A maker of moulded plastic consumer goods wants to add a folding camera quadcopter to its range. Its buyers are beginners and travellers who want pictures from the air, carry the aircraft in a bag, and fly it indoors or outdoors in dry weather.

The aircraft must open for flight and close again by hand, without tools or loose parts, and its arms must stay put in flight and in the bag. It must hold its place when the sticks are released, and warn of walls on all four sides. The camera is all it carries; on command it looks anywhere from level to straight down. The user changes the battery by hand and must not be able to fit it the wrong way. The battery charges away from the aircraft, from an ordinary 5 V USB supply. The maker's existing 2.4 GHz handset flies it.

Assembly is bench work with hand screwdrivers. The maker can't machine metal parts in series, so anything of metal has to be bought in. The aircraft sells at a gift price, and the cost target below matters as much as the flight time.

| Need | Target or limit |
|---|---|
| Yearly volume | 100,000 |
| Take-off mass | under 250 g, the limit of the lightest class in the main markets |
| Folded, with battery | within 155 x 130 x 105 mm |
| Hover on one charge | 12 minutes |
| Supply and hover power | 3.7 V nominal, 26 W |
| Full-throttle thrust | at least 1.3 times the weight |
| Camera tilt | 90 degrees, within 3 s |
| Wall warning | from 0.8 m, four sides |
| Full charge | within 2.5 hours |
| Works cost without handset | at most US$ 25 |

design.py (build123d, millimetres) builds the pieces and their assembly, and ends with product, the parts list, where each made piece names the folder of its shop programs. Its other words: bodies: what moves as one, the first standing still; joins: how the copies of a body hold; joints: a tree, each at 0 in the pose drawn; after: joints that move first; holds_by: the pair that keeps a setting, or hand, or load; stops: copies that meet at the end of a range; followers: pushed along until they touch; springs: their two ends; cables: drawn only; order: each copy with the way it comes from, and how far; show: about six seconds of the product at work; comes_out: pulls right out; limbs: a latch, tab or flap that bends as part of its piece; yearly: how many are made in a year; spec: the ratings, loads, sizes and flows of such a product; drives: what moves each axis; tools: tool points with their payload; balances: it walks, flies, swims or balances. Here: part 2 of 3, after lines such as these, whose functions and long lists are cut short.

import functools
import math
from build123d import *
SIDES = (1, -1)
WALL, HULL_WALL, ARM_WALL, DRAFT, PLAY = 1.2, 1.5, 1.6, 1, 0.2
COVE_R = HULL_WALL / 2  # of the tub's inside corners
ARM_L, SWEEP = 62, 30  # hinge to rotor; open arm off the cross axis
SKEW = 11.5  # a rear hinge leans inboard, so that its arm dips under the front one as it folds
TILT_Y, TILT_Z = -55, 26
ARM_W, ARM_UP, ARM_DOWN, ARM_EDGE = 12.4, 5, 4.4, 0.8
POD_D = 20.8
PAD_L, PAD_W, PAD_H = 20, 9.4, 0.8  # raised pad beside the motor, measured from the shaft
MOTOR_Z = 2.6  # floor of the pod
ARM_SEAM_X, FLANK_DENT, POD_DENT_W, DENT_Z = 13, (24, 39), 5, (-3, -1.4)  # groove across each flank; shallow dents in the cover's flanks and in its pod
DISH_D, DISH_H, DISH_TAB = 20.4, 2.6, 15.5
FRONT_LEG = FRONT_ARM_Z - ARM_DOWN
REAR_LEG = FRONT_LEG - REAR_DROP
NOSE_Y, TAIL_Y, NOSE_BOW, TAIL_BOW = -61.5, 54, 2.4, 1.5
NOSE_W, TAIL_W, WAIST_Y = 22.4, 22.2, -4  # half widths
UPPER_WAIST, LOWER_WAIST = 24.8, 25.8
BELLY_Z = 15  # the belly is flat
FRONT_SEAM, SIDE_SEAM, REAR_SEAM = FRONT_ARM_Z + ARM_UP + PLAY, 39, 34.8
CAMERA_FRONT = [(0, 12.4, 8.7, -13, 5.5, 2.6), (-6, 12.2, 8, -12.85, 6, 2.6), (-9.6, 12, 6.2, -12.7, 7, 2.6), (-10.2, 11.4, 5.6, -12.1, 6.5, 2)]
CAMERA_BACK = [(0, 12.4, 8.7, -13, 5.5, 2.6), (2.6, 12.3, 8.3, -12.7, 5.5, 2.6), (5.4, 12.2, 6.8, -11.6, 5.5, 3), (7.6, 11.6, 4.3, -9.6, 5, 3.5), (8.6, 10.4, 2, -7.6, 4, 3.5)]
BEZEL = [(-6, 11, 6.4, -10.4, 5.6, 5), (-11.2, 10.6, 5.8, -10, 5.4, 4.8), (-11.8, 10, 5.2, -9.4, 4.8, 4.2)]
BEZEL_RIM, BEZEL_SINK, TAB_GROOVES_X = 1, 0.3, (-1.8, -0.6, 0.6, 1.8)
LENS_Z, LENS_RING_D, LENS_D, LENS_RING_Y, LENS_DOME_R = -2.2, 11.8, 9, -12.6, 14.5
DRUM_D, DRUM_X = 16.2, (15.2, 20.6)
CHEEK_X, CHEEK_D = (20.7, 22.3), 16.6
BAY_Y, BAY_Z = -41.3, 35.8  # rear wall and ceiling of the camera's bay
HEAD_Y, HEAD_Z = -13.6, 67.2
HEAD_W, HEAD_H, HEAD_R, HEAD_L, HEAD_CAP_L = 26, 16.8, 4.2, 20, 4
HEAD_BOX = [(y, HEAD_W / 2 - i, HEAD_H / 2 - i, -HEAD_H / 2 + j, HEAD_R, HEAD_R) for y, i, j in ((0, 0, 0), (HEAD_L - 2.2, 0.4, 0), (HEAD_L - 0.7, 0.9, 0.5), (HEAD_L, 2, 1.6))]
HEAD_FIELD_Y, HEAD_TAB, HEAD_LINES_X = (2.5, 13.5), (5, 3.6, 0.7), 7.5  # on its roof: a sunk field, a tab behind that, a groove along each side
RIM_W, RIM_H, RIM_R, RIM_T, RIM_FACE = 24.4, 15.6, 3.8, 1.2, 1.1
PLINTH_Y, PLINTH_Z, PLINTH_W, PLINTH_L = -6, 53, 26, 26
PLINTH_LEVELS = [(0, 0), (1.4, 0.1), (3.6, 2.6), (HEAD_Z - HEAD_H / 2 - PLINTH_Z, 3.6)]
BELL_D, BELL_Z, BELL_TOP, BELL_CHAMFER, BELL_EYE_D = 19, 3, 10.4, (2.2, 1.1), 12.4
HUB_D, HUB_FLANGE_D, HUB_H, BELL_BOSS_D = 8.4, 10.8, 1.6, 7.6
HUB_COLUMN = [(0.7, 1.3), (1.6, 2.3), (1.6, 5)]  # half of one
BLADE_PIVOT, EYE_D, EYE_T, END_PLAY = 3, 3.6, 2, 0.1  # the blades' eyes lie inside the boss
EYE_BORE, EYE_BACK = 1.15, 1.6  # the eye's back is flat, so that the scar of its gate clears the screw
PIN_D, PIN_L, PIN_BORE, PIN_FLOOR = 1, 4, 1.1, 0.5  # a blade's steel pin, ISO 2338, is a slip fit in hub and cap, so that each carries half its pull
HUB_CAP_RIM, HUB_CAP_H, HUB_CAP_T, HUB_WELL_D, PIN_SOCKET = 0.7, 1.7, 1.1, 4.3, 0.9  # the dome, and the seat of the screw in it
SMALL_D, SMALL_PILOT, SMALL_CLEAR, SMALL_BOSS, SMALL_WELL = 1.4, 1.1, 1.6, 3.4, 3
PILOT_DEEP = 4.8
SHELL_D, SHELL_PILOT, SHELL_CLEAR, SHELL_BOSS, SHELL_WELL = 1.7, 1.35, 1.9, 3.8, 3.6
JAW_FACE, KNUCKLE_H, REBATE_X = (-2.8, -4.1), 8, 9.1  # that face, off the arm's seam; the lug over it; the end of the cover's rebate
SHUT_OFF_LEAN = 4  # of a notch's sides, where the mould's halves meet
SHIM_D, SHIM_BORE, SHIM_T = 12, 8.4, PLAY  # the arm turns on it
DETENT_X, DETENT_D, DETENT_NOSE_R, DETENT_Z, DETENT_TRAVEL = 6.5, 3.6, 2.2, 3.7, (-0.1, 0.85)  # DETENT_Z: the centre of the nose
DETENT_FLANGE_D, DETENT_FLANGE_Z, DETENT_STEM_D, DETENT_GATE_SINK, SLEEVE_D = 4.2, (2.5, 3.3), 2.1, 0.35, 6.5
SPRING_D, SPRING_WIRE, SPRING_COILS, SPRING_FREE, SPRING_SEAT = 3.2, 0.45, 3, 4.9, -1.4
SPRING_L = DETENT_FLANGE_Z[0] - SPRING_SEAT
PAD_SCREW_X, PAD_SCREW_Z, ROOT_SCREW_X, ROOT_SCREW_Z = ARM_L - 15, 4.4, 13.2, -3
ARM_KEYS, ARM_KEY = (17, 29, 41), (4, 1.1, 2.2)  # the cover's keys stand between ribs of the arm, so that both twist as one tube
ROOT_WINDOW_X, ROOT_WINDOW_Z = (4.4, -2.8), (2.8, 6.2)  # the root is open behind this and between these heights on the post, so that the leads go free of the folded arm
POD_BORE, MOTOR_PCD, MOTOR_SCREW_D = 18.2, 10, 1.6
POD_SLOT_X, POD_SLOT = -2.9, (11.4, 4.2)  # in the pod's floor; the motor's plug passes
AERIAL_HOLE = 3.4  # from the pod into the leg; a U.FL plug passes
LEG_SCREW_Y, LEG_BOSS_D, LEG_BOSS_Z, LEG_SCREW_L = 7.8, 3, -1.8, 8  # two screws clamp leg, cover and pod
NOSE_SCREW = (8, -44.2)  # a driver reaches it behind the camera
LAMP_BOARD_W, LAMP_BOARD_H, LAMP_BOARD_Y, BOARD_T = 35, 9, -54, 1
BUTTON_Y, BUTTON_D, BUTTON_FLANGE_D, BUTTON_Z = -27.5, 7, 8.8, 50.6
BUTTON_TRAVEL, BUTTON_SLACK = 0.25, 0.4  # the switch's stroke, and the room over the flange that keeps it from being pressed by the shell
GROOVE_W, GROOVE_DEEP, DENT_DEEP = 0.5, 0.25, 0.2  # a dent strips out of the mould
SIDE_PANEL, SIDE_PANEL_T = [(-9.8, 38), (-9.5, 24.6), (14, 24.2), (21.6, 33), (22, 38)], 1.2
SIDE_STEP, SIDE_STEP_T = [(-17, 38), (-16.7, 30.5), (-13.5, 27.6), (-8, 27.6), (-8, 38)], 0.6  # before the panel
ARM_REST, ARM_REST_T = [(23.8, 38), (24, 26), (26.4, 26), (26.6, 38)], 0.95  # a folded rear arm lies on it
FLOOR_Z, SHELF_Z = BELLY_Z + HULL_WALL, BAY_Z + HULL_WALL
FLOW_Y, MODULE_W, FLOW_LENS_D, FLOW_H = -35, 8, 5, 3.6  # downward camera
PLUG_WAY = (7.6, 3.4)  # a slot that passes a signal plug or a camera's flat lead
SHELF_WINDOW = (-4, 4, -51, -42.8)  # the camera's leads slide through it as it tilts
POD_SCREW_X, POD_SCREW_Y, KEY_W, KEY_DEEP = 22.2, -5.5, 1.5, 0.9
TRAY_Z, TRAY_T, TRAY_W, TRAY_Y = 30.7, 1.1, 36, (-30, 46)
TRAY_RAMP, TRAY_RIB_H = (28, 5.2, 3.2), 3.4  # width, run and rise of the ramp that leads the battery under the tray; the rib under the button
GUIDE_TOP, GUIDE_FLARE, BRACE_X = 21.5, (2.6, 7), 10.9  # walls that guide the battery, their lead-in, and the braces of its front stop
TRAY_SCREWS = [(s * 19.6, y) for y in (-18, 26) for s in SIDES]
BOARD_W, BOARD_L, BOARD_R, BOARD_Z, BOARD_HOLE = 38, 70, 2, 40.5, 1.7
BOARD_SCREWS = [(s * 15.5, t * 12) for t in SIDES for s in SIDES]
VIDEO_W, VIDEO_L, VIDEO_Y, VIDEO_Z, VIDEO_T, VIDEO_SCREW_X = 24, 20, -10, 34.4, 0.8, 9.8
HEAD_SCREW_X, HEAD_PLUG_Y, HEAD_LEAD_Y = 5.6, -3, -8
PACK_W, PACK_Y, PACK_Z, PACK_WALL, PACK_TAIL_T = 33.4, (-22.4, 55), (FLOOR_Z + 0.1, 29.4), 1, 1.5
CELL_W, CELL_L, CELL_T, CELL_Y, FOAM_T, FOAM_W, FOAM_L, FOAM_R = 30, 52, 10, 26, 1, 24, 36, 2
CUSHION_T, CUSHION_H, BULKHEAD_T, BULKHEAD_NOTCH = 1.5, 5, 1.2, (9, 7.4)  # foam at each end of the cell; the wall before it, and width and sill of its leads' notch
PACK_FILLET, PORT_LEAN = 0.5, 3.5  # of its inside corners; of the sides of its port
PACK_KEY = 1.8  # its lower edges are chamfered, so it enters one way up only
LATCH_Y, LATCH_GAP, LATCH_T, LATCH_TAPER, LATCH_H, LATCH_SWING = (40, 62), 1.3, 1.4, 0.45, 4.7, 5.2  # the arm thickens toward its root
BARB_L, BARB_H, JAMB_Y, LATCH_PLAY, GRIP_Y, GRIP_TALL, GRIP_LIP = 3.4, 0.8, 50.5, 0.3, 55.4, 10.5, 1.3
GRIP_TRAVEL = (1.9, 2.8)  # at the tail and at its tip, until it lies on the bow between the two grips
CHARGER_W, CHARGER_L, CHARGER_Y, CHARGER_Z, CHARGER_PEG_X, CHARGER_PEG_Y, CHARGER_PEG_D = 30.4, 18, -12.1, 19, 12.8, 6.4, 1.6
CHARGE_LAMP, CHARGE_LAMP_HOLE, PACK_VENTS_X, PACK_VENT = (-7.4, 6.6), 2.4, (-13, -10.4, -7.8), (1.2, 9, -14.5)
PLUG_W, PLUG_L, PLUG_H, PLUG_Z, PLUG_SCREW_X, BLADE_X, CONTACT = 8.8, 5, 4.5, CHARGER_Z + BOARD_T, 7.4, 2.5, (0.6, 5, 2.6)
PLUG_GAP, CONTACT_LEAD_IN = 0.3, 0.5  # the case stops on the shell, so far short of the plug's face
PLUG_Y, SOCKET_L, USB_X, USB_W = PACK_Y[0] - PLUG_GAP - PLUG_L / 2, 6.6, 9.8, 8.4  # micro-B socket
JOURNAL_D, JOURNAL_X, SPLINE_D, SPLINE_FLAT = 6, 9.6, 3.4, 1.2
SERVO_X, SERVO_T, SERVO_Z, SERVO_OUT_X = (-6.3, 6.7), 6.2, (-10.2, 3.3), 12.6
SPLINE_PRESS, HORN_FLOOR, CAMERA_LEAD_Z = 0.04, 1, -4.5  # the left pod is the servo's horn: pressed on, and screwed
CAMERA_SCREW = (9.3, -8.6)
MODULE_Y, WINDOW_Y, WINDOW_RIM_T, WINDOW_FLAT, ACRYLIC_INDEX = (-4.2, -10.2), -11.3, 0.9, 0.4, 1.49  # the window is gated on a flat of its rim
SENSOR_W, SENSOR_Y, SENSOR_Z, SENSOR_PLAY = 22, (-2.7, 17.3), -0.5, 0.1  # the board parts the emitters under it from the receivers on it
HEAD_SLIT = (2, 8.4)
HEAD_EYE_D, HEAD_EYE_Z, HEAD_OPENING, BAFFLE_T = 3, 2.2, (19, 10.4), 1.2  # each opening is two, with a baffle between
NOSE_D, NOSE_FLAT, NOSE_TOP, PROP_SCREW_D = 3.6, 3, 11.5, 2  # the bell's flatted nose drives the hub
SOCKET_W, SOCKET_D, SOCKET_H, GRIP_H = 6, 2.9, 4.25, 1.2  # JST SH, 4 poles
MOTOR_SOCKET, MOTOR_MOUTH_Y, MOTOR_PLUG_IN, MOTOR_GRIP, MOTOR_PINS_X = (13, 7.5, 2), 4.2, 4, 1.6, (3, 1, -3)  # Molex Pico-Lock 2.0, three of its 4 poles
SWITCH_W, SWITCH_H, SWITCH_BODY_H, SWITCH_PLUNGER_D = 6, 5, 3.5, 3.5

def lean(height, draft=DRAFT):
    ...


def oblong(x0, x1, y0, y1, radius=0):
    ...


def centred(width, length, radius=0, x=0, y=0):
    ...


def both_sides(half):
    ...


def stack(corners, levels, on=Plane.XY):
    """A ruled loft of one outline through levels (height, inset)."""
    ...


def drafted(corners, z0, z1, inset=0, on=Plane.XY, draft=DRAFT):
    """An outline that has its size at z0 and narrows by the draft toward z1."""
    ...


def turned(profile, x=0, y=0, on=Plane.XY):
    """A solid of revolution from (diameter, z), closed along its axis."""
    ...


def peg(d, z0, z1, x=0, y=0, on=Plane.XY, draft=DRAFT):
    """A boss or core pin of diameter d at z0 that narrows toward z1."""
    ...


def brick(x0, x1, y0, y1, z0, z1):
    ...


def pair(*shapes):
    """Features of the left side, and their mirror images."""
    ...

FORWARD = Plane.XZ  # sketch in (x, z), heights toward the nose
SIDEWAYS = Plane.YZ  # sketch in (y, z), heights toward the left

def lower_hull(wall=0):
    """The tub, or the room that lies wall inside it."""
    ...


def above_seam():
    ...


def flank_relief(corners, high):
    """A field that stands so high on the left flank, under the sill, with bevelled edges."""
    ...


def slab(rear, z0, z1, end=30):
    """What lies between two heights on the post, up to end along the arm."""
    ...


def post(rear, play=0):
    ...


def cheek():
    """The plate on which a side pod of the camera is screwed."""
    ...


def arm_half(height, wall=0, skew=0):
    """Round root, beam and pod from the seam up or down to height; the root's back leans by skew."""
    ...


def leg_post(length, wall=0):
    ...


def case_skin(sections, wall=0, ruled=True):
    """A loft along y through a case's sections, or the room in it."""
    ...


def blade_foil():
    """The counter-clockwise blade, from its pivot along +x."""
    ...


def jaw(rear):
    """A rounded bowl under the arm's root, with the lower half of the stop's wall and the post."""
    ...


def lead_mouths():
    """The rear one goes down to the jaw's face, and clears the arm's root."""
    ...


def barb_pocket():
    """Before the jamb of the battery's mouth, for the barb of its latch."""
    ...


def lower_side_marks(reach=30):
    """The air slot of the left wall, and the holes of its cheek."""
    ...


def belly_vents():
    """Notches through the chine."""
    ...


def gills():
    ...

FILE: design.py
def battery_mouth(start=LATCH_Y[0], end=TAIL_Y + 5):
    """Keyed at the floor to the battery's chamfers, and wider above for its latches."""
    half, wide, sill = PACK_W / 2 + PLAY, PACK_W / 2 + LATCH_GAP + LATCH_T + PLAY, PACK_Z[1] - LATCH_H - 0.3
    section = [(half - PACK_KEY, FLOOR_Z), (half, FLOOR_Z + PACK_KEY), (half + 0.07, sill), (wide, sill), (wide + 0.18, FRONT_SEAM)]
    return stack(both_sides(section), [(-start, 0), (-end, 0)], FORWARD)


def battery_guides():
    """On the left: the wall that guides the battery, coved at its foot and flared toward the tail; its key's rail; and the braced shoulder that stops it and carries the tray."""
    x, nose, last, (out, run) = PACK_W / 2 + 0.1, PACK_Y[0] + 0.13, TRAY_SCREWS[-1][1], GUIDE_FLARE
    wall = [(x, nose - 1), (x + HULL_WALL, nose - 1), (x + HULL_WALL + 0.4, last), (x + out + HULL_WALL + 1, last + run), (x + out, last + run), (x, last)]
    stop = [(BRACE_X - 0.8, TRAY_Y[0] + 0.5), (BRACE_X + 0.8, TRAY_Y[0] + 0.5), (BRACE_X + 0.8, nose - 1.6), (LOWER_WAIST + 1, nose - 1.6), (LOWER_WAIST + 1, nose), (BRACE_X - 0.8, nose)]
    rail = oblong(x - PACK_KEY - 0.5, TAIL_W, LATCH_Y[0] + 3, TAIL_Y)
    foot = [(x - 2 * COVE_R, FLOOR_Z - COVE_R), (LOWER_WAIST, FLOOR_Z - COVE_R), (LOWER_WAIST, FLOOR_Z + 2 * COVE_R), (x + COVE_R, FLOOR_Z + 2 * COVE_R)]
    cove = stack(foot, [(0.5 - nose, 0), (0.5 - last, 0)], FORWARD)
    return [*(drafted(corners, BELLY_Z, top, draft=0.6) for corners, top in ((wall, GUIDE_TOP), (stop, TRAY_Z), (rail, FLOOR_Z + PACK_KEY))), cove]


@functools.cache
def make_lower_shell():
    inside = lower_hull(HULL_WALL / 2)
    with BuildPart() as shell:
        add(lower_hull())
        add(pair(flank_relief(SIDE_STEP, SIDE_STEP_T), flank_relief(ARM_REST, ARM_REST_T)))
        add(pair(flank_relief(SIDE_PANEL, SIDE_PANEL_T)))
        add(above_seam(), mode=Mode.SUBTRACT)
        add(pair(cheek(), jaw(False), jaw(True)))
        add(lower_hull(HULL_WALL), mode=Mode.SUBTRACT)
        # the jambs that the battery's latches hook behind, and the ways in for the motors' leads
        add(pair(drafted(oblong(PACK_W / 2, TAIL_W, JAMB_Y - 0.5, TAIL_Y), BELLY_Z, REAR_SEAM, draft=0.6) & inside))
        add(pair(*lead_mouths(), barb_pocket()), mode=Mode.SUBTRACT)
        # the battery's guides and stop, and the bosses of the tray on their ribs
        add(pair(*[guide & inside for guide in battery_guides()]))
        for x, y in TRAY_SCREWS[::2]:
            rib = drafted(oblong(PACK_W / 2 + 0.5, LOWER_WAIST + 1, y - 0.8, y + 0.8), BELLY_Z, TRAY_Z, draft=0.6)
            add(pair((rib + peg(SHELL_BOSS + 0.2, BELLY_Z, TRAY_Z, x, y, draft=0.6)) & inside))
            add(pair(peg(SMALL_PILOT, TRAY_Z, TRAY_Z - PILOT_DEEP, x, y, draft=0)), mode=Mode.SUBTRACT)
        add(pair(peg(SHELL_BOSS, FLOOR_Z - 0.5, PLUG_Z, PLUG_SCREW_X, PLUG_Y)))
        add(pair(peg(SMALL_PILOT, PLUG_Z, FLOOR_Z, PLUG_SCREW_X, PLUG_Y, draft=0)), mode=Mode.SUBTRACT)
        # pocket and window of the downward camera
        add(drafted(oblong(-MODULE_W / 2 - 1.6, MODULE_W / 2 + 1.6, BAY_Y + WALL, FLOW_Y + MODULE_W / 2 + 1.6), FLOOR_Z - 0.5, FLOOR_Z + 2.6))
        add(drafted(centred(MODULE_W + 0.3, MODULE_W + 0.3, y=FLOW_Y), FLOOR_Z + 3, FLOOR_Z), mode=Mode.SUBTRACT)
        add(peg(FLOW_LENS_D + PLAY, BELLY_Z - 1, FLOOR_Z + 1, 0, FLOW_Y, draft=0), mode=Mode.SUBTRACT)
        # on the shelf: the nose screws, the lamp board's clips, the window for the camera's leads
        add(pair(peg(SHELL_WELL + 2.8, SHELF_Z - 0.5, FRONT_SEAM, *NOSE_SCREW)))
        add(pair(turned([(SHELL_WELL + 0.15, BAY_Z - 1), (SHELL_WELL, FRONT_SEAM - WALL), (SHELL_CLEAR, FRONT_SEAM - WALL), (SHELL_CLEAR, FRONT_SEAM + 1)], *NOSE_SCREW)), mode=Mode.SUBTRACT)
        add(pair(drafted(oblong(LAMP_BOARD_W / 2 - 1.4, NOSE_W + 2, LAMP_BOARD_Y - BOARD_T - HULL_WALL, LAMP_BOARD_Y + HULL_WALL), SHELF_Z - 0.5, FRONT_SEAM - 1) & inside))
        add(stack(centred(LAMP_BOARD_W + 0.3, BOARD_T + PLAY, y=LAMP_BOARD_Y - BOARD_T / 2), [(SHELF_Z, 0), (FRONT_SEAM, -lean(4))]), mode=Mode.SUBTRACT)
        add(stack(oblong(*SHELF_WINDOW, 0.8), [(BAY_Z - 0.5, 0), (SHELF_Z + 0.5, 0)]), mode=Mode.SUBTRACT)
        # keys of the side pods
        add(pair(drafted(oblong(CHEEK_X[0] - KEY_DEEP, CHEEK_X[0] + 0.5, TILT_Y - KEY_W / 2, TILT_Y + KEY_W / 2), BAY_Z + 0.5, TILT_Z + DRUM_D / 2 - 1.8)))
        # the battery's mouth, and air
        add(battery_mouth(), mode=Mode.SUBTRACT)
        add(belly_vents(), mode=Mode.SUBTRACT)
        add(pair(*lower_side_marks(), *gills()), mode=Mode.SUBTRACT)
    return shell.part


def make_detent_pin():
    """In the arm's heights. Its flange keeps it in the arm; its stem guides the spring, and meets the cover before the spring is solid."""
    r, flange, stem, (low, high) = DETENT_D / 2, DETENT_FLANGE_D / 2, DETENT_STEM_D / 2, DETENT_FLANGE_Z
    foot, shoulder = SPRING_SEAT + DETENT_TRAVEL[1], (r, DETENT_Z + math.sqrt(DETENT_NOSE_R ** 2 - r ** 2))
    with BuildPart() as pin:
        with BuildSketch(Plane.XZ):
            with BuildLine():
                Polyline(shoulder, (r, high), (flange, high), (flange, low), (stem, low), (stem - lean(low - foot), foot), (stem - 0.3, foot),
                         (stem - 0.5, foot + DETENT_GATE_SINK), (0, foot + DETENT_GATE_SINK), (0, DETENT_Z + DETENT_NOSE_R))
                TangentArc((0, DETENT_Z + DETENT_NOSE_R), shoulder, tangent=(1, 0))
            make_face()
        revolve(axis=Axis.Z)
    return pin.part


def make_detent_spring():
    with BuildPart() as spring:
        Cylinder(SPRING_D / 2, SPRING_L, align=(Align.CENTER, Align.CENTER, Align.MIN))
        Hole(SPRING_D / 2 - SPRING_WIRE)
    return spring.part


def make_hinge_shim():
    with BuildPart() as shim:
        with BuildSketch():
            Circle(SHIM_D / 2)
            Circle(SHIM_BORE / 2, mode=Mode.SUBTRACT)
        extrude(amount=SHIM_T)
    return shim.part


def post_hollows(grow=0):
    return [peg(1.5 + grow, 0, BOARD_Z - TRAY_Z - PILOT_DEEP - WALL + grow / 2, x, y) for x, y in [*BOARD_SCREWS, (0, BUTTON_Y)]]


def make_board_tray():
    """The deck over the battery; z = 0 is its underside."""
    with BuildPart() as tray:
        with BuildSketch():
            with Locations((0, sum(TRAY_Y) / 2)):
                RectangleRounded(TRAY_W, TRAY_Y[1] - TRAY_Y[0], 2)
            with Locations(*[(0, y) for _, y in TRAY_SCREWS[::2]]):
                SlotCenterToCenter(2 * TRAY_SCREWS[0][0], SMALL_BOSS + 1.2)
            with Locations(*TRAY_SCREWS):
                Circle(SMALL_CLEAR / 2, mode=Mode.SUBTRACT)
            with Locations((0, 25)):
                with GridLocations(10, 1, 3, 1):
                    SlotOverall(30, 5, rotation=90, mode=Mode.SUBTRACT)  # air for the cell
        extrude(amount=TRAY_T)
        width, run, rise = TRAY_RAMP
        with BuildSketch(SIDEWAYS):
            Polygon((TRAY_Y[1] - 1, 0), (TRAY_Y[1], 0), (TRAY_Y[1] + run, rise), (TRAY_Y[1] + run - 0.1, rise + 1.2), (TRAY_Y[1] - 0.3, TRAY_T), (TRAY_Y[1] - 1, TRAY_T), align=None)
        extrude(amount=width / 2, both=True)
        # a post under the power switch, on a rib that leads the push into the shell's braces
        add([drafted(centred(2 * BRACE_X + 3, 1.2, y=BUTTON_Y), TRAY_T / 2, TRAY_T + TRAY_RIB_H), peg(SMALL_BOSS + 0.1, TRAY_T / 2, BOARD_Z - TRAY_Z, 0, BUTTON_Y, draft=0.6)])
        for (x, y), top in [*((at, BOARD_Z) for at in BOARD_SCREWS), *(((s * VIDEO_SCREW_X, VIDEO_Y), VIDEO_Z) for s in SIDES)]:
            add(peg(SMALL_BOSS + 0.1, TRAY_T / 2, top - TRAY_Z, x, y, draft=0.6))
            add(peg(SMALL_PILOT, top - TRAY_Z, max(top - TRAY_Z - PILOT_DEEP, 0), x, y, draft=0), mode=Mode.SUBTRACT)
        add(post_hollows(), mode=Mode.SUBTRACT)
    return tray.part


def bare_board(width, length, radius, holes=(), d=0):
    with BuildPart() as board:
        with BuildSketch():
            RectangleRounded(width, length, radius)
            if holes:
                with Locations(*holes):
                    Circle(d / 2, mode=Mode.SUBTRACT)
        extrude(amount=BOARD_T)
    return board.part


def make_main_board():
    return bare_board(BOARD_W, BOARD_L, BOARD_R, BOARD_SCREWS, BOARD_HOLE)


def make_lamp_board():
    return bare_board(LAMP_BOARD_W, LAMP_BOARD_H, 0.5)


def make_sensor_board():
    return bare_board(SENSOR_W, SENSOR_Y[1] - SENSOR_Y[0], 1)


def make_charge_board():
    return bare_board(CHARGER_W, CHARGER_L, 1, [(s * CHARGER_PEG_X, CHARGER_PEG_Y) for s in SIDES], CHARGER_PEG_D + 0.1)


# ---------------------------------------------------------------- arms and legs

def motor_holes():
    return [(MOTOR_PCD / 2 * math.cos(a), MOTOR_PCD / 2 * math.sin(a)) for a in (0, math.tau / 3, -math.tau / 3)]


def root_window(rear):
    corners = oblong(-ARM_W, ROOT_WINDOW_X[rear], -ARM_W, ARM_W)
    return drafted(corners, -ARM_DOWN, ARM_UP, -lean(ARM_DOWN, SHUT_OFF_LEAN), draft=SHUT_OFF_LEAN) & slab(rear, *ROOT_WINDOW_Z)


def flank_grooves(height):
    return [drafted(centred(GROOVE_W, 2, x=ARM_SEAM_X, y=s * (ARM_W / 2 + 1 - GROOVE_DEEP)), height, 0) for s in SIDES]


def detent_bore():
    ceiling = DETENT_FLANGE_Z[1] - DETENT_TRAVEL[0]
    return turned([(DETENT_FLANGE_D + PLAY, 0), (DETENT_FLANGE_D + PLAY, ceiling), (DETENT_D + PLAY, ceiling), (DETENT_D + PLAY, ARM_UP)], DETENT_X)


def arm(rear):
    floor, inner = MOTOR_Z - WALL, ARM_W / 2 - ARM_WALL
    with BuildPart() as part:
        add(arm_half(ARM_UP))
        add(stack(oblong(ARM_L - PAD_L, ARM_L - POD_BORE / 2 + 1, -PAD_W / 2, PAD_W / 2, 2), [(ARM_UP - 0.5, -0.1), (ARM_UP + PAD_H, 0.3)]) - peg(BELL_D + 1.2, ARM_UP, ARM_UP + 2, ARM_L, draft=-5))
        add([arm_half(ARM_UP, ARM_WALL) - slab(rear, ROOT_WINDOW_Z[1], 20), root_window(rear), *flank_grooves(ARM_UP)], mode=Mode.SUBTRACT)
        # the motor's seat, with its screws, and the slot for its plug and leads, which runs on under the shaft
        add(peg(POD_D - 0.6, ARM_UP - 0.5, floor, ARM_L))
        add(peg(POD_BORE, ARM_UP + 2, MOTOR_Z, ARM_L), mode=Mode.SUBTRACT)
        with BuildSketch():
            with Locations((ARM_L, 0)):
                with Locations(*motor_holes()):
                    Circle(MOTOR_SCREW_D / 2 + 0.1)
                with Locations((POD_SLOT_X, 0)):
                    RectangleRounded(*POD_SLOT, 0.8)
        extrude(amount=MOTOR_Z, mode=Mode.SUBTRACT)
        for s in SIDES:  # bosses of the leg's screws
            add(peg(LEG_BOSS_D + 0.1, floor + 0.5, LEG_BOSS_Z, ARM_L, s * LEG_SCREW_Y))
            add(peg(SMALL_PILOT, LEG_BOSS_Z, MOTOR_Z - 1, ARM_L, s * LEG_SCREW_Y, draft=0), mode=Mode.SUBTRACT)
        # the root turns under the lug and on the post, and guides the detent
        add(peg(SLEEVE_D, ARM_UP - 1, DETENT_FLANGE_Z[0] - DETENT_TRAVEL[1] - PLAY, DETENT_X))
        add([slab(rear, KNUCKLE_H - PLAY, 20, REBATE_X), post(rear, PLAY), detent_bore()], mode=Mode.SUBTRACT)
        # the cover's keys and its two screws
        for x in ARM_KEYS:
            for s in SIDES:
                for end in SIDES:
                    add(drafted(centred(1.1, ARM_KEY[1] + 0.5, 0, x + end * (ARM_KEY[0] + 1.2) / 2, s * (inner - ARM_KEY[1] / 2 + 0.2)), ARM_UP - 1, 0, draft=0.6))
        add(peg(SMALL_WELL + 1.8, ARM_UP - 0.5, PAD_SCREW_Z - WALL, PAD_SCREW_X))
        add(turned([(SMALL_CLEAR, 0), (SMALL_CLEAR, PAD_SCREW_Z), (SMALL_WELL, PAD_SCREW_Z), (SMALL_WELL + 0.3, ARM_UP + 1)], PAD_SCREW_X), mode=Mode.SUBTRACT)
        add(peg(SMALL_BOSS, ARM_UP - 0.5, ROOT_SCREW_Z + WALL, ROOT_SCREW_X, draft=0.6))
        add(peg(SMALL_PILOT, ROOT_SCREW_Z, ARM_UP - ARM_WALL, ROOT_SCREW_X, draft=0), mode=Mode.SUBTRACT)
    return part.part


def make_front_arm():
    return arm(False)


def make_rear_arm():
    return arm(True)


def root_trough():
    """In a rear cover the leads' way round the post dips under the seam."""
    way = arm_half(-ARM_DOWN, ARM_WALL) + drafted(oblong(-ARM_W, ROOT_WINDOW_X[True], -ARM_W, ARM_W), 0, -ARM_DOWN, draft=SHUT_OFF_LEAN)
    return way & slab(True, *ROOT_WINDOW_Z, DETENT_X)


def spring_pocket(grow=0):
    return peg(SPRING_D + PLAY + 2 * grow, SPRING_SEAT - grow, 0, DETENT_X, draft=-2)

def arm_cover(rear):
    floor, inner = ARM_WALL - ARM_DOWN, ARM_W / 2 - ARM_WALL
    length, thick, high = ARM_KEY
    with BuildPart() as cover:
        add(arm_half(-ARM_DOWN, skew=SKEW * rear))
        add(arm_half(-ARM_DOWN, ARM_WALL) - slab(rear, -20, 20, REBATE_X + 2), mode=Mode.SUBTRACT)
        pod = stack(centred(POD_DENT_W, DENT_Z[1] - DENT_Z[0], 0.5, y=sum(DENT_Z) / 2), [(ARM_L + POD_D / 2 - 1, 0), (ARM_L + POD_D, 0)], SIDEWAYS) - peg(POD_D - 2 * DENT_DEEP, 0, -ARM_DOWN, ARM_L, draft=2)
        dent = stack(oblong(*FLANK_DENT, *DENT_Z, 0.6), [(ARM_W / 2 - DENT_DEEP, 0.2), (ARM_W / 2 + 0.3, -0.3)], FORWARD)
        add([pod, dent, dent.mirror(Plane.XZ), *flank_grooves(-ARM_DOWN), peg(AERIAL_HOLE, -ARM_DOWN, 0, ARM_L, draft=0)], mode=Mode.SUBTRACT)
        # the root is rebated over the jaw, turns on the post, and seats the detent's spring
        add([slab(rear, -20, SHIM_T, REBATE_X), post(rear, PLAY), spring_pocket(), *([root_trough()] if rear else [])], mode=Mode.SUBTRACT)
        for x in ARM_KEYS:
            for s in SIDES:
                add(drafted(oblong(x - length / 2 - 0.1, x + length / 2 + 0.1, *sorted((s * (inner - thick - 0.12), s * (inner + 0.4)))), floor - 0.5, 0))
                add(drafted(centred(length, thick, 0, x, s * (inner - thick / 2 - 0.05)), 0, high))
        add(peg(SMALL_BOSS, floor - 0.5, PAD_SCREW_Z - WALL, PAD_SCREW_X, draft=0.6))
        add(peg(SMALL_PILOT, PAD_SCREW_Z, floor, PAD_SCREW_X, draft=0), mode=Mode.SUBTRACT)
        add(peg(SMALL_WELL + 2, floor - 0.5, ROOT_SCREW_Z + WALL, ROOT_SCREW_X))
        add(turned([(SMALL_WELL + 0.1, -ARM_DOWN), (SMALL_WELL, ROOT_SCREW_Z), (SMALL_CLEAR, ROOT_SCREW_Z), (SMALL_CLEAR, 0)], ROOT_SCREW_X), mode=Mode.SUBTRACT)
        # seats for the pod's bosses, through which the leg's two screws pass
        for s in SIDES:
            add(peg(LEG_BOSS_D + 1, floor - 0.5, LEG_BOSS_Z, ARM_L, s * LEG_SCREW_Y))
            add(turned([(SMALL_CLEAR, -ARM_DOWN), (SMALL_CLEAR, LEG_BOSS_Z), (LEG_BOSS_D + 0.15, LEG_BOSS_Z), (LEG_BOSS_D + 0.25, 0)], ARM_L, s * LEG_SCREW_Y), mode=Mode.SUBTRACT)
    return cover.part


def make_front_arm_cover():
    return arm_cover(False)


def make_rear_arm_cover():
    return arm_cover(True)


def leg_dish(wall=0):
    levels = [(0.5, wall), (wall - DISH_H, wall + 0.1)] if wall else [(0, 0), (0.6 - DISH_H, 0.08), (-DISH_H, 0.6)]
    dish = turned([(DISH_D - 2 * inset, z) for z, inset in levels])
    return dish if wall else dish + stack(oblong(-DISH_TAB, 0, -PAD_W / 2, PAD_W / 2, 1.5), [(0, 0), (-1.4, 0.5)])


def leg(length):
    with BuildPart() as part:
        add([leg_dish(), leg_post(length)])
        add([leg_dish(HULL_WALL), leg_post(length, HULL_WALL)], mode=Mode.SUBTRACT)
        for s in SIDES:
            add(peg(SMALL_BOSS + 0.2, WALL - DISH_H - 0.5, 0, 0, s * LEG_SCREW_Y))
            add(peg(SMALL_CLEAR, -DISH_H, 0, 0, s * LEG_SCREW_Y, draft=0), mode=Mode.SUBTRACT)
    return part.part


def make_front_leg():
    return leg(FRONT_LEG)


def make_rear_leg():
    return leg(REAR_LEG)


# ---------------------------------------------------------------- propellers

def bell_nose(play=0):
    with BuildSketch() as sketch:
        Circle((NOSE_D + play) / 2)
        Rectangle(NOSE_FLAT + play, 2 * NOSE_D, mode=Mode.INTERSECT)
    return sketch.sketch


def make_hub():
    """A round boss on a flange; z = 0 lies on the bell."""
    gap = EYE_T + 2 * END_PLAY
    with BuildPart() as hub:
        add(turned([(HUB_FLANGE_D, 0), (HUB_FLANGE_D, 0.5), (HUB_D + 0.3, 0.9), (HUB_D, HUB_H)]))
        extrude(bell_nose(0.1), amount=HUB_H, mode=Mode.SUBTRACT)
        with BuildSketch(Plane.XY.offset(HUB_H)):
            with PolarLocations(0, 2):
                Polygon(*both_sides(HUB_COLUMN), align=None)  # the columns that the cap is drawn onto
            Circle(HUB_D / 2, mode=Mode.INTERSECT)
        extrude(amount=gap)
        add([peg(PIN_BORE, HUB_H, PIN_FLOOR, s * BLADE_PIVOT, draft=0) for s in SIDES], mode=Mode.SUBTRACT)
    return hub.part


def make_hub_cap():
    """A dome, with the screw sunk in its top and a socket under it for each blade's pin."""
    r, well, bore = HUB_D / 2, HUB_WELL_D / 2, PROP_SCREW_D / 2 + 0.1
    with BuildPart() as cap:
        with BuildSketch(Plane.XZ):
            with BuildLine():
                Polyline((well + 0.1, HUB_CAP_H), (well, HUB_CAP_T), (bore, HUB_CAP_T), (bore, 0), (r, 0), (r, HUB_CAP_RIM))
                TangentArc((well + 0.1, HUB_CAP_H), (r, HUB_CAP_RIM), tangent=(1, 0))
            make_face()
        revolve(axis=Axis.Z)
        add([peg(PIN_BORE, 0, PIN_SOCKET, s * BLADE_PIVOT, draft=0) for s in SIDES], mode=Mode.SUBTRACT)
    return cap.part


@functools.cache
def make_blade_a():
    """Turns counter-clockwise; its origin is the middle of its eye."""
    with BuildPart() as blade:
        add(blade_foil())
        with BuildSketch():
            Circle(EYE_D / 2)
            split(bisect_by=Plane.YZ.offset(-EYE_BACK))
        extrude(amount=EYE_T / 2, both=True)
        Hole(EYE_BORE / 2)
    return blade.part


def make_blade_b():
    with BuildPart() as blade:
        add(make_blade_a())
        mirror(about=Plane.XZ, mode=Mode.REPLACE)
    return blade.part


# ---------------------------------------------------------------- camera

def trunnion_holes():
    return pair(peg(JOURNAL_D + PLAY, JOURNAL_X - 0.3, DRUM_X[0], on=SIDEWAYS, draft=0))


def make_camera_front():
    inside = case_skin(CAMERA_FRONT, WALL / 2) + case_skin(BEZEL, WALL / 2)
    face, pocket = -BEZEL[-1][0], MODULE_W + PLAY
    with BuildPart() as front:
        add([case_skin(CAMERA_FRONT), case_skin(BEZEL)])
        _, half, top, bottom, r_top, r_bottom = BEZEL[-1]
        add(drafted(both_sides([(half, bottom, r_bottom), (half, top, r_top)]), face, face - BEZEL_SINK, BEZEL_RIM, FORWARD, 30), mode=Mode.SUBTRACT)
        add(turned([(LENS_RING_D, face - 0.5), (LENS_RING_D - 0.6, -LENS_RING_Y)], 0, LENS_Z, FORWARD))
        add(stack(centred(7, 3, 0.8, y=5.6), [(5, -0.4), (9.6, 0), (10.6, 0.6)], FORWARD))  # the tab over the bezel
        add([stack(centred(GROOVE_W, 2, x=x, y=7.85), [(7.6, 0), (face, 0)], FORWARD) for x in TAB_GROOVES_X], mode=Mode.SUBTRACT)
        add([case_skin(CAMERA_FRONT, WALL), peg(13, 8, face - 1.5, 0, LENS_Z, FORWARD, 5)], mode=Mode.SUBTRACT)
        # the pocket of the camera module; its rim bears on the servo
        add(drafted(centred(pocket + 2.3, pocket + 2.3, 1, y=LENS_Z), face - 1, SERVO_T / 2 + 0.05, on=FORWARD, draft=0.6) & inside)
        add(drafted(centred(pocket + 0.15, pocket + 0.15, y=LENS_Z), SERVO_T / 2, -MODULE_Y[1], on=FORWARD, draft=0.6), mode=Mode.SUBTRACT)
        add(drafted(oblong(-PLUG_WAY[0] / 2, PLUG_WAY[0] / 2, 0, 4), SERVO_T / 2, 0.6 - MODULE_Y[0], on=FORWARD), mode=Mode.SUBTRACT)  # the module's flat lead goes out over the servo
        add(turned([(LENS_D - 3, 9), (LENS_D - 3, -WINDOW_Y), (LENS_D, -WINDOW_Y), (LENS_D, -LENS_RING_Y - 0.5), (LENS_D + 0.9, -LENS_RING_Y)], 0, LENS_Z, FORWARD), mode=Mode.SUBTRACT)
        add(pair(peg(SMALL_BOSS + 0.8, 9.6, 0, *CAMERA_SCREW, FORWARD) & inside))
        add([*pair(peg(SMALL_PILOT, 0, 8, *CAMERA_SCREW, FORWARD, 0)), *trunnion_holes()], mode=Mode.SUBTRACT)
    return front.part


def camera_lead_slot():
    return drafted(centred(*PLUG_WAY, 0.6, y=CAMERA_LEAD_Z), -CAMERA_BACK[-1][0] - 0.5, -SERVO_T, on=FORWARD, draft=-1)


def make_camera_back():
    inside = case_skin(CAMERA_BACK, WALL / 2, False) & brick(-20, 20, 0, 20, -20, 20)
    servo = oblong(*SERVO_X, *SERVO_Z)
    with BuildPart() as back:
        add(case_skin(CAMERA_BACK, ruled=False))
        add(case_skin(CAMERA_BACK, WALL, False), mode=Mode.SUBTRACT)
        # the servo's cradle
        add(drafted(oblong(SERVO_X[0] - 1.2, SERVO_X[1] + 1.2, -14, SERVO_Z[1] + 1.2), -9, -1.9, on=FORWARD) & inside)
        add(pair(peg(SMALL_WELL + 2.2, -9, 0, *CAMERA_SCREW, FORWARD) & inside))
        add(stack(servo, [(-SERVO_T / 2, -0.05), (1, -0.15)], FORWARD), mode=Mode.SUBTRACT)
        add(drafted(servo, -SERVO_T / 2, -9, 0.8, FORWARD) & case_skin(CAMERA_BACK, WALL + 0.05, False), mode=Mode.SUBTRACT)
        add(pair(turned([(SMALL_CLEAR, 1), (SMALL_CLEAR, -WALL), (SMALL_WELL, -WALL), (SMALL_WELL + 0.2, -10)], *CAMERA_SCREW, FORWARD)), mode=Mode.SUBTRACT)
        # the leads pass behind the servo and out through a slot
        add(drafted(oblong(-PLUG_WAY[0] / 2, PLUG_WAY[0] / 2, 0, SERVO_Z[1] + 2), 0, -9, on=FORWARD) & case_skin(CAMERA_BACK, WALL + 0.1, False), mode=Mode.SUBTRACT)
        add([camera_lead_slot(), *trunnion_holes()], mode=Mode.SUBTRACT)
    return back.part


def make_lens_window():
    """A dome whose hollow back cancels the power of its front, so that the module keeps its focus."""
    r, clear = LENS_D / 2 - 0.05, LENS_D / 2 - 1.4
    sag = lambda radius, x: radius - math.sqrt(radius ** 2 - x ** 2)
    top = WINDOW_RIM_T + sag(LENS_DOME_R, r)
    hollow = sag(LENS_DOME_R - (top - sag(LENS_DOME_R, clear)) * (1 - 1 / ACRYLIC_INDEX), clear)
    with BuildPart() as window:
        with BuildSketch(Plane.XZ):
            with BuildLine():
                TangentArc((0, hollow), (clear, 0), tangent=(1, 0))
                Polyline((clear, 0), (r, 0), (r, WINDOW_RIM_T))
                TangentArc((0, top), (r, WINDOW_RIM_T), tangent=(1, 0))
                Line((0, top), (0, hollow))
            make_face()
        revolve(axis=Axis.Z)
        split(bisect_by=SIDEWAYS.offset(r - WINDOW_FLAT), keep=Keep.BOTTOM)
    return window.part


def spline_section(play=0):
    with BuildSketch(SIDEWAYS) as sketch:
        Circle((SPLINE_D + play) / 2)
        with Locations((-SPLINE_FLAT - play / 2, 0)):
            Rectangle(SPLINE_D, SPLINE_D, align=(Align.MAX, Align.CENTER), mode=Mode.SUBTRACT)
    return sketch.sketch


def pod_key_slot():
    return drafted(centred(KEY_W + 0.15, DRUM_D + 2), DRUM_X[1], DRUM_X[1] - KEY_DEEP, on=SIDEWAYS)


def make_side_pod():
    """A drum with the journal that the camera turns on. The left one is screwed to the servo's output."""
    inner, outer = DRUM_X
    shoulder = CAMERA_FRONT[0][1] + PLAY
    with BuildPart() as pod:
        add(turned([(JOURNAL_D - 0.7, JOURNAL_X), (JOURNAL_D - 0.06, JOURNAL_X + 0.3), (JOURNAL_D, shoulder), (JOURNAL_D + 1.4, shoulder), (JOURNAL_D + 1.6, inner),
                    (DRUM_D - 1.4, inner), (DRUM_D - 0.15, inner + 0.6), (DRUM_D, outer)], on=SIDEWAYS))
        add(peg(DRUM_D - 2 * WALL, outer, inner + WALL, on=SIDEWAYS), mode=Mode.SUBTRACT)
        fillet(pod.edges(Select.LAST).filter_by(GeomType.CIRCLE).sort_by(Axis.X)[0], WALL / 2)
        add(peg(SMALL_BOSS, inner + 0.5, outer, POD_SCREW_Y, 0, SIDEWAYS))
        add(peg(SMALL_PILOT, outer, inner + WALL, POD_SCREW_Y, 0, SIDEWAYS, 0), mode=Mode.SUBTRACT)
        extrude(spline_section(-SPLINE_PRESS), amount=SERVO_OUT_X, mode=Mode.SUBTRACT)
        floor = SERVO_OUT_X + HORN_FLOOR
        add(turned([(SMALL_CLEAR, SERVO_OUT_X), (SMALL_CLEAR, floor), (SPLINE_D, floor), (SPLINE_D + 0.8, inner), (SPLINE_D + 2, inner + WALL)], on=SIDEWAYS), mode=Mode.SUBTRACT)
        add(pod_key_slot(), mode=Mode.SUBTRACT)
    return pod.part


# ---------------------------------------------------------------- obstacle head

def plinth_room(wall):
    top = PLINTH_LEVELS[-1]
    return stack(centred(PLINTH_W, PLINTH_L, 4), [(max(z - 0.4 * wall, 0), inset + wall) for z, inset in PLINTH_LEVELS[:-1]] + [(top[0] - wall, top[1] + 0.85 * wall)])


def make_plinth():
    with BuildPart() as plinth:
        add(stack(centred(PLINTH_W, PLINTH_L, 4), PLINTH_LEVELS))
        add(plinth_room(WALL), mode=Mode.SUBTRACT)
        with BuildSketch():
            with GridLocations(2 * HEAD_SCREW_X, 1, 2, 1):
                Circle(SHELL_BOSS / 2 + PLAY)
            with Locations((0, HEAD_LEAD_Y - PLINTH_Y)):
                RectangleRounded(*PLUG_WAY, 0.6, rotation=90)
        extrude(amount=PLINTH_LEVELS[-1][0], mode=Mode.SUBTRACT)
    return plinth.part


def head_top_recess(reach=12):
    """The sunk field on the box's roof, round its small dome."""
    floor = HEAD_H / 2 - 0.55
    return stack(oblong(-4, 4, *HEAD_FIELD_Y, 1.5), [(floor, 0), (reach, -lean(reach - floor, 3))]) - turned([(4, floor - 1), (4, floor), (3, floor + 0.7), (1.4, floor + 1)], 0, sum(HEAD_FIELD_Y) / 2)


def head_lead_hole(reach=-HEAD_H):
    return stack(centred(*PLUG_WAY[::-1], 0.6, y=HEAD_LEAD_Y - HEAD_Y), [(-HEAD_H / 2 + WALL + 0.6, 0), (reach, 0)])


def head_room(wall):
    return stack(centred(HEAD_W, HEAD_H, HEAD_R), [(1, wall), (2.4 - HEAD_L, wall + 0.45), (wall - HEAD_L, wall + 1.4)], FORWARD)


def head_slits():
    return [drafted(oblong(-HEAD_W / 2 - 1, HEAD_W / 2 + 1, *sorted((s * BAFFLE_T / 2, s * HEAD_SLIT[1] / 2))), 0, -HEAD_SLIT[0], on=FORWARD, draft=2) for s in SIDES]


def head_panes(inset=0):
    """The cap's openings: the receiver's above, the emitter's below."""
    width, height = HEAD_OPENING[0] - 2 * inset, (HEAD_OPENING[1] - BAFFLE_T) / 2 - 2 * inset
    with BuildSketch() as panes:
        with GridLocations(1, (HEAD_OPENING[1] + BAFFLE_T) / 2, 1, 2):
            RectangleRounded(width, height, 1.5)
    return panes.sketch


def make_sensor_box():
    bottom, foot, y = -HEAD_H / 2, PLINTH_Z - HEAD_Z, PLINTH_Y - HEAD_Y
    with BuildPart() as box:
        add(case_skin(HEAD_BOX))
        width, length, high = HEAD_TAB
        add(drafted(oblong(-width / 2, width / 2, HEAD_H / 2 - 1, HEAD_H / 2 + high, 0.4), 0.5 - HEAD_FIELD_Y[1], -HEAD_FIELD_Y[1] - length, on=FORWARD, draft=2))
        add(pair(drafted(centred(GROOVE_W, 2, x=HEAD_LINES_X, y=HEAD_H / 2 + 1 - GROOVE_DEEP), -0.6, -HEAD_L, on=FORWARD, draft=0) - case_skin(HEAD_BOX, GROOVE_DEEP)), mode=Mode.SUBTRACT)
        add(head_room(WALL), mode=Mode.SUBTRACT)
        # baffles at the board's level, which also locate it at its sides and its back
        level = (-BAFFLE_T / 2, BAFFLE_T / 2)
        add(pair(drafted(oblong(SENSOR_W / 2 + SENSOR_PLAY + lean(HEAD_L, 0.55), HEAD_W / 2 - 0.9, *level), 0, 1.6 - HEAD_L, on=FORWARD, draft=-0.55)))
        add(drafted(oblong(2 - SENSOR_W / 2, SENSOR_W / 2 - 2, *level), WALL - 0.3 - HEAD_L, -SENSOR_Y[1] - SENSOR_PLAY, on=FORWARD))
        # rails for the board
        for z0, z1 in ((SENSOR_Z - 1.3, SENSOR_Z), (SENSOR_Z + BOARD_T + 0.15, SENSOR_Z + BOARD_T + 1.45)):
            add(pair(drafted(oblong(SENSOR_W / 2 - 0.9, HEAD_W / 2 - 1.1, z0, z1), WALL - 0.1 - HEAD_L, -4, on=FORWARD, draft=0.55)))
        # two legs pass through the plinth and take the screws
        add(pair(peg(SHELL_BOSS + 0.2, bottom + 0.5, foot, HEAD_SCREW_X, y)))
        add([*pair(peg(SHELL_PILOT, foot, bottom, HEAD_SCREW_X, y, draft=0)), head_lead_hole(), head_top_recess()], mode=Mode.SUBTRACT)
        # emitters and receivers look out through slits in the sides and eyes in the back
        add(head_slits(), mode=Mode.SUBTRACT)
        add([peg(HEAD_EYE_D, 2 - HEAD_L, -HEAD_L - 1, 0, s * HEAD_EYE_Z, FORWARD, 0) for s in SIDES], mode=Mode.SUBTRACT)
    return box.part


def make_sensor_cap():
    corners = centred(HEAD_W, HEAD_H, HEAD_R)
    with BuildPart() as cap:
        add(stack(corners, [(0, 0), (HEAD_CAP_L - 0.6, 0.08), (HEAD_CAP_L, 0.55)], FORWARD))
        add(stack(centred(7, 2, 0.5, y=HEAD_H / 2 - 0.1), [(0, 0), (2.6, 0.08), (3.2, 0.5)], FORWARD))  # the tab on top
        add(drafted(corners, 0, HEAD_CAP_L - WALL, WALL, FORWARD), mode=Mode.SUBTRACT)
        for s in SIDES:  # lips that enter the box
            z0, z1 = HEAD_H / 2 - WALL - 1.35, HEAD_H / 2 - WALL - 0.07
            add(drafted(oblong(-7, 7, *sorted((s * z0, s * (z1 + 0.5)))), HEAD_CAP_L - 0.6, 0, on=FORWARD))
            add(drafted(oblong(-6.9, 6.9, *sorted((s * (z0 + 0.06), s * z1))), 0, -1.5, on=FORWARD, draft=2))
        extrude(FORWARD.offset(HEAD_CAP_L) * head_panes(), amount=-WALL, mode=Mode.SUBTRACT)
    return cap.part


def make_sensor_rim():
    with BuildPart() as rim:
        with BuildSketch():
            RectangleRounded(RIM_W, RIM_H, RIM_R)
            RectangleRounded(RIM_W - 2 * RIM_FACE, RIM_H - 2 * RIM_FACE, RIM_R - RIM_FACE, mode=Mode.SUBTRACT)
        extrude(amount=RIM_T)
        fillet(rim.faces().sort_by(Axis.Z)[-1].outer_wire().edges(), 0.4)
    return rim.part


def make_sensor_window():
    with BuildPart() as window:
        with BuildSketch():
            RectangleRounded(RIM_W - 2 * RIM_FACE - 0.1, RIM_H - 2 * RIM_FACE - 0.1, RIM_R - RIM_FACE)
        extrude(amount=1)
        extrude(head_panes(0.1), amount=-0.5)
    return window.part


# ---------------------------------------------------------------- battery

PACK_H = PACK_Z[1] - PACK_Z[0]
PORT_X = (-PLUG_W / 2 - PLAY, USB_X + USB_W / 2)


def pack_room(z0, z1, wall=PACK_WALL):
    return drafted(oblong(-PACK_W / 2, PACK_W / 2, PACK_Y[0], PACK_Y[1] - PACK_TAIL_T + PACK_WALL), z0, z1, wall, draft=0.55)


def pack_port():
    """For the sockets; it widens toward the rim."""
    return drafted(oblong(*PORT_X, PACK_Y[0] - 1, PACK_Y[0] + 1.1), PLUG_Z - 0.1 - PACK_Z[0], PACK_H + 1, draft=-PORT_LEAN)


def pack_edges(inset=0):
    """What the chamfers take off the case's two lower edges."""
    x = PACK_W / 2 - lean(PACK_H, 0.55) - PACK_KEY - inset * math.sqrt(2)
    return pair(stack([(x - 1, -1), (x + 5, -1), (x + 5, 5)], [(-PACK_Y[0] + 1, 0), (-PACK_Y[1] - 1, 0)], FORWARD))


def pack_rooms(bulkhead):
    """The board's room and the cell's, with rounded corners."""
    with BuildPart() as rooms:
        add(pack_room(PACK_H + 1, PACK_WALL, PACK_WALL - lean(1, 0.55)))
        add([*pack_edges(PACK_WALL), drafted(oblong(-PACK_W, PACK_W, bulkhead - BULKHEAD_T, bulkhead), PACK_WALL / 2, PACK_H + 2, draft=0.55)], mode=Mode.SUBTRACT)
        fillet(rooms.edges().filter_by_position(Axis.Z, 0, PACK_H), PACK_FILLET)
    return rooms.part


def pack_latch():
    """The left latch: a spring arm beside the case with a barb that hooks behind the mouth's jamb, and a lipped grip behind the tail."""
    (root, end), wall = LATCH_Y, PACK_W / 2
    inner, outer, catch = wall + LATCH_GAP, wall + LATCH_GAP + LATCH_T, JAMB_Y - LATCH_PLAY
    lip = [(outer, end - 2), (outer + GRIP_LIP, end - 1.3), (outer + GRIP_LIP, end, 0.5), (inner, end, 0.5)]
    arm = [(wall - 0.5, root - 4.5), (outer, root - 1.2, 1), (outer, catch - BARB_L), (outer + BARB_H, catch - 1), (outer + BARB_H, catch), (outer, catch), *lip, (inner, GRIP_Y), (inner - LATCH_TAPER, root, 0.4), (wall - 0.5, root)]
    return drafted(arm, PACK_H, PACK_H - LATCH_H, draft=0.55) + drafted([(outer, GRIP_Y), *lip, (inner, GRIP_Y)], PACK_H, PACK_H - GRIP_TALL, draft=0.55)


def grip_stop():
    """A bow on the tail, which takes the pinch once the barbs are free."""
    root, tip = (PACK_W / 2 + LATCH_GAP - travel for travel in GRIP_TRAVEL)
    start, end = PACK_Y[1] - PACK_WALL, LATCH_Y[1]
    outside, inside = (both_sides([(root - wall, start), (tip - wall, end - wall, PACK_FILLET)]) for wall in (0, WALL))
    return drafted(outside + inside[::-1], PACK_H, PACK_H - GRIP_TALL, draft=0.55)


def make_battery_case():
    """z = 0 is its underside."""
    tail, pegs = REAR_SEAM - PLAY - PACK_Z[0], [(s * CHARGER_PEG_X, CHARGER_Y + CHARGER_PEG_Y) for s in SIDES]
    face, (notch, sill) = CELL_Y - CELL_L / 2 - CUSHION_T + lean(PACK_H, 0.55) / 3, BULKHEAD_NOTCH
    with BuildPart() as case:
        add(drafted(oblong(-PACK_W / 2, PACK_W / 2, *PACK_Y, 1.6), PACK_H, 0, draft=0.55))
        add([*pack_edges(), stack([(PACK_Y[0] - 1, -1), (PACK_Y[0] + 1.7, -1), (PACK_Y[0] - 1, 1.7)], [(-PACK_W, 0), (PACK_W, 0)], SIDEWAYS)], mode=Mode.SUBTRACT)
        # a bulkhead keeps the cell off the board; its leads lie in the notch
        add(pack_rooms(face), mode=Mode.SUBTRACT)
        add(drafted(centred(notch, 2 * BULKHEAD_T, y=face - BULKHEAD_T / 2), PACK_H, sill), mode=Mode.SUBTRACT)
        # the tail wall closes the body's mouth
        add(drafted(oblong(1 - PACK_W / 2, PACK_W / 2 - 1, PACK_Y[1] - PACK_TAIL_T, PACK_Y[1], 0.5), PACK_H, tail))
        add([*pair(pack_latch()), grip_stop()])
        for x, y in pegs:
            seat = CHARGER_Z - PACK_Z[0]
            add(turned([(3.2, 0.5), (3.1, seat), (CHARGER_PEG_D, seat), (CHARGER_PEG_D - 0.05, seat + BOARD_T)], x, y))
        add(drafted(oblong(-6, 6, PACK_Y[0] + 0.6, PACK_Y[0] + 2.2), 0.6, CHARGER_Z - PACK_Z[0]))
        add(pack_port(), mode=Mode.SUBTRACT)
    return case.part


def make_battery_lid():
    """z = 0 lies on the case's rim."""
    with BuildPart() as lid:
        add(drafted(oblong(-PACK_W / 2, PACK_W / 2, PACK_Y[0], PACK_Y[1] - PACK_TAIL_T - 0.1, 1.6), 0, PACK_WALL))
        add(stack([(PACK_Y[0] - 1, 0), (PACK_Y[0] + 3, 2 * PACK_WALL - 0.4), (PACK_Y[0] - 1, 2 * PACK_WALL)], [(-PACK_W, 0), (PACK_W, 0)], SIDEWAYS), mode=Mode.SUBTRACT)  # lead-in
        tongue = drafted(oblong(-PACK_W, PACK_W, PACK_Y[0] + 0.05, PACK_Y[0] + 1.15), 0, PLUG_Z + PLUG_H + 0.1 - PACK_Z[1])
        add(tongue & pack_port().moved(Pos(0, 0, 0.8 - PACK_H)))  # closes the port from above
        for s in SIDES:  # posts that hold the board on its pegs, and tabs that centre the lid
            add(peg(3, 0, CHARGER_Z + BOARD_T - PACK_Z[1], s * CHARGER_PEG_X, CHARGER_Y + CHARGER_PEG_Y, draft=0.6))
            add(drafted(centred(1, 3.6, 0, s * (PACK_W / 2 - PACK_WALL - 0.55), PACK_Y[1] - PACK_TAIL_T - 3.6), 0, -1.5))
        with Locations((CHARGE_LAMP[0], CHARGER_Y + CHARGE_LAMP[1], PACK_WALL)):
            Hole(CHARGE_LAMP_HOLE / 2)
        with BuildSketch():
            with Locations(*[(x, PACK_VENT[2]) for x in PACK_VENTS_X]):
                SlotOverall(PACK_VENT[1], PACK_VENT[0], rotation=90)  # air for the charger
        extrude(amount=PACK_WALL, mode=Mode.SUBTRACT)
    return lid.part


def make_cell_pad():
    with BuildPart() as pad:
        with BuildSketch():
            RectangleRounded(FOAM_W, FOAM_L, FOAM_R)
        extrude(amount=FOAM_T)
    return pad.part


def make_cell_cushion():
    with BuildPart() as cushion:
        with BuildSketch():
            RectangleRounded(FOAM_W, CUSHION_H, FOAM_R / 2)
        extrude(amount=CUSHION_T)
    return cushion.part


# ---------------------------------------------------------------- bought parts

def make_cell():
    with BuildPart() as cell:
        Box(CELL_W, CELL_L, CELL_T, align=(Align.CENTER, Align.CENTER, Align.MIN))
        fillet(cell.edges().filter_by(Axis.Y), 2.5)
        fillet(cell.faces().filter_by(Axis.Y).edges(), 0.8)
    return cell.part


def make_battery_plug():
    with BuildPart() as plug:
        with BuildSketch():
            SlotCenterToCenter(2 * PLUG_SCREW_X, PLUG_L - 0.6)
            with GridLocations(2 * PLUG_SCREW_X, 1, 2, 1):
                Circle(SMALL_CLEAR / 2, mode=Mode.SUBTRACT)
        extrude(amount=1)
        with Locations((0, 0, PLUG_H / 2)):
            Box(PLUG_W, PLUG_L, PLUG_H)
        with Locations(*[(s * BLADE_X, (PLUG_L + CONTACT[1]) / 2, PLUG_H / 2) for s in SIDES]):
            Box(*CONTACT)
        chamfer(plug.edges().group_by(Axis.Y)[-1], 0.2)
    return plug.part


def make_battery_socket():
    with BuildPart() as socket:
        with Locations((0, SOCKET_L / 2, PLUG_H / 2)):
            Box(PLUG_W, SOCKET_L, PLUG_H)
        with Locations(*[(s * BLADE_X, CONTACT[1] / 2, PLUG_H / 2) for s in SIDES]):
            Box(CONTACT[0] + PLAY, CONTACT[1] + 0.4, CONTACT[2] + 0.5, mode=Mode.SUBTRACT)  # its contact springs aren't drawn
        chamfer([edge for wire in socket.faces().sort_by(Axis.Y)[0].inner_wires() for edge in wire.edges()], CONTACT_LEAD_IN)
    return socket.part


def make_video_module():
    with BuildPart() as module:
        with BuildSketch():
            RectangleRounded(VIDEO_W, VIDEO_L, 1)
            with GridLocations(2 * VIDEO_SCREW_X, 1, 2, 1):
                Circle(SMALL_CLEAR / 2, mode=Mode.SUBTRACT)
        extrude(amount=VIDEO_T)
        with BuildSketch(Plane.XY.offset(VIDEO_T)):
            Rectangle(13, 11)  # screening can
            with Locations((-6, 2 - VIDEO_L / 2), (6, 2 - VIDEO_L / 2), (6, VIDEO_L / 2 - 2)):
                Rectangle(6, 3.6)  # sockets
        extrude(amount=2.2)
    return module.part


def camera_module(body, barrel_d, barrel):
    """Board and holder lie under z = 0, the lens looks up."""
    with BuildPart() as module:
        Box(MODULE_W, MODULE_W, body, align=(Align.CENTER, Align.CENTER, Align.MAX))
        Cylinder(barrel_d / 2, barrel, align=(Align.CENTER, Align.CENTER, Align.MIN))
        with Locations((0, 0, barrel)):
            Cone(0.8, barrel_d / 2 - 0.7, 0.6, align=(Align.CENTER, Align.CENTER, Align.MAX), mode=Mode.SUBTRACT)
    return module.part


def make_front_camera():
    return camera_module(MODULE_Y[0] - MODULE_Y[1], LENS_D - 3.2, MODULE_Y[1] - WINDOW_Y - 0.1)


def make_flow_camera():
    return camera_module(FLOW_H, FLOW_LENS_D, HULL_WALL - 0.2)


def make_servo_case():
    with BuildPart() as case:
        add(brick(*SERVO_X, -SERVO_T / 2, SERVO_T / 2, *SERVO_Z))
        fillet(case.edges().filter_by(Axis.X), 0.6)
        add(peg(SPLINE_D + 0.1, SERVO_X[1] - 2, SERVO_X[1], on=SIDEWAYS, draft=0), mode=Mode.SUBTRACT)
    return case.part


def make_servo_output():
    with BuildPart() as output:
        extrude(spline_section().moved(Pos(SERVO_X[1] - 2, 0, 0)), amount=SERVO_OUT_X - SERVO_X[1] + 2)
        chamfer(output.edges().group_by(Axis.X)[-1], 0.3)
        add(peg(SPLINE_D + 1.4, SERVO_X[1] + 1.6, JOURNAL_X - PLAY, on=SIDEWAYS, draft=0))  # collar
        add(peg(SMALL_PILOT, SERVO_OUT_X, SERVO_OUT_X - PILOT_DEEP, on=SIDEWAYS, draft=0), mode=Mode.SUBTRACT)  # for the horn's screw
    return output.part


def make_switch_body():
    with BuildPart() as body:
        Box(SWITCH_W, SWITCH_W, SWITCH_BODY_H, align=(Align.CENTER, Align.CENTER, Align.MIN))
        with GridLocations(SWITCH_W + 1.4, 4.5, 2, 2):
            Box(1.6, 0.7, 0.3, align=(Align.CENTER, Align.CENTER, Align.MIN))
        with Locations((0, 0, SWITCH_BODY_H)):
            Hole(SWITCH_PLUNGER_D / 2 + 0.05, 0.8 + BUTTON_TRAVEL)
    return body.part


def make_switch_plunger():
    with BuildPart() as plunger:
        add(turned([(SWITCH_PLUNGER_D, SWITCH_BODY_H - 0.8), (SWITCH_PLUNGER_D, SWITCH_H - 0.15), (SWITCH_PLUNGER_D - 0.3, SWITCH_H)]))
    return plunger.part


def signal_key(tight=0):
    """The plug's section; the rib on one side lets it in one way only."""
    with BuildSketch() as sketch:
        Rectangle(SOCKET_W - 1 + tight, SOCKET_D - 1.1)
        with Locations((SOCKET_W / 2 - 1, SOCKET_D / 2 - 0.55)):
            Rectangle(0.6, 0.5)
    return sketch.sketch


def make_signal_socket():
    with BuildPart() as socket:
        Box(SOCKET_W, SOCKET_D, SOCKET_H, align=(Align.CENTER, Align.CENTER, Align.MIN))
        extrude(signal_key().moved(Pos(0, 0, SOCKET_H)), amount=1 - SOCKET_H, mode=Mode.SUBTRACT)
    return socket.part


def make_signal_plug():
    with BuildPart() as plug:
        extrude(signal_key(0.04).moved(Pos(0, 0, SOCKET_H)), amount=1 - SOCKET_H)
        with BuildSketch(Plane.XY.offset(SOCKET_H)):
            Rectangle(SOCKET_W + 0.8, SOCKET_D - 0.2)
        extrude(amount=GRIP_H)
    return plug.part

def motor_key(tight=0):
    """The section of a motor's plug at the socket's mouth; the rib on one side lets it in one way only."""
    width, _, height = MOTOR_SOCKET
    with BuildSketch(FORWARD.offset(-MOTOR_MOUTH_Y)) as sketch:
        with Locations((0, height / 2)):
            Rectangle(width - 4 + tight, height - 0.8)
        with Locations((width / 2 - 2, height / 2 - 0.3)):
            Rectangle(1.2, 0.6)
    return sketch.sketch


def make_motor_socket():
    """z = 0 lies on the board; the mouth looks along +y."""
    with BuildPart() as socket:
        with Locations((0, MOTOR_MOUTH_Y)):
            Box(*MOTOR_SOCKET, align=(Align.CENTER, Align.MAX, Align.MIN))
        extrude(motor_key(), amount=MOTOR_PLUG_IN, mode=Mode.SUBTRACT)
    return socket.part
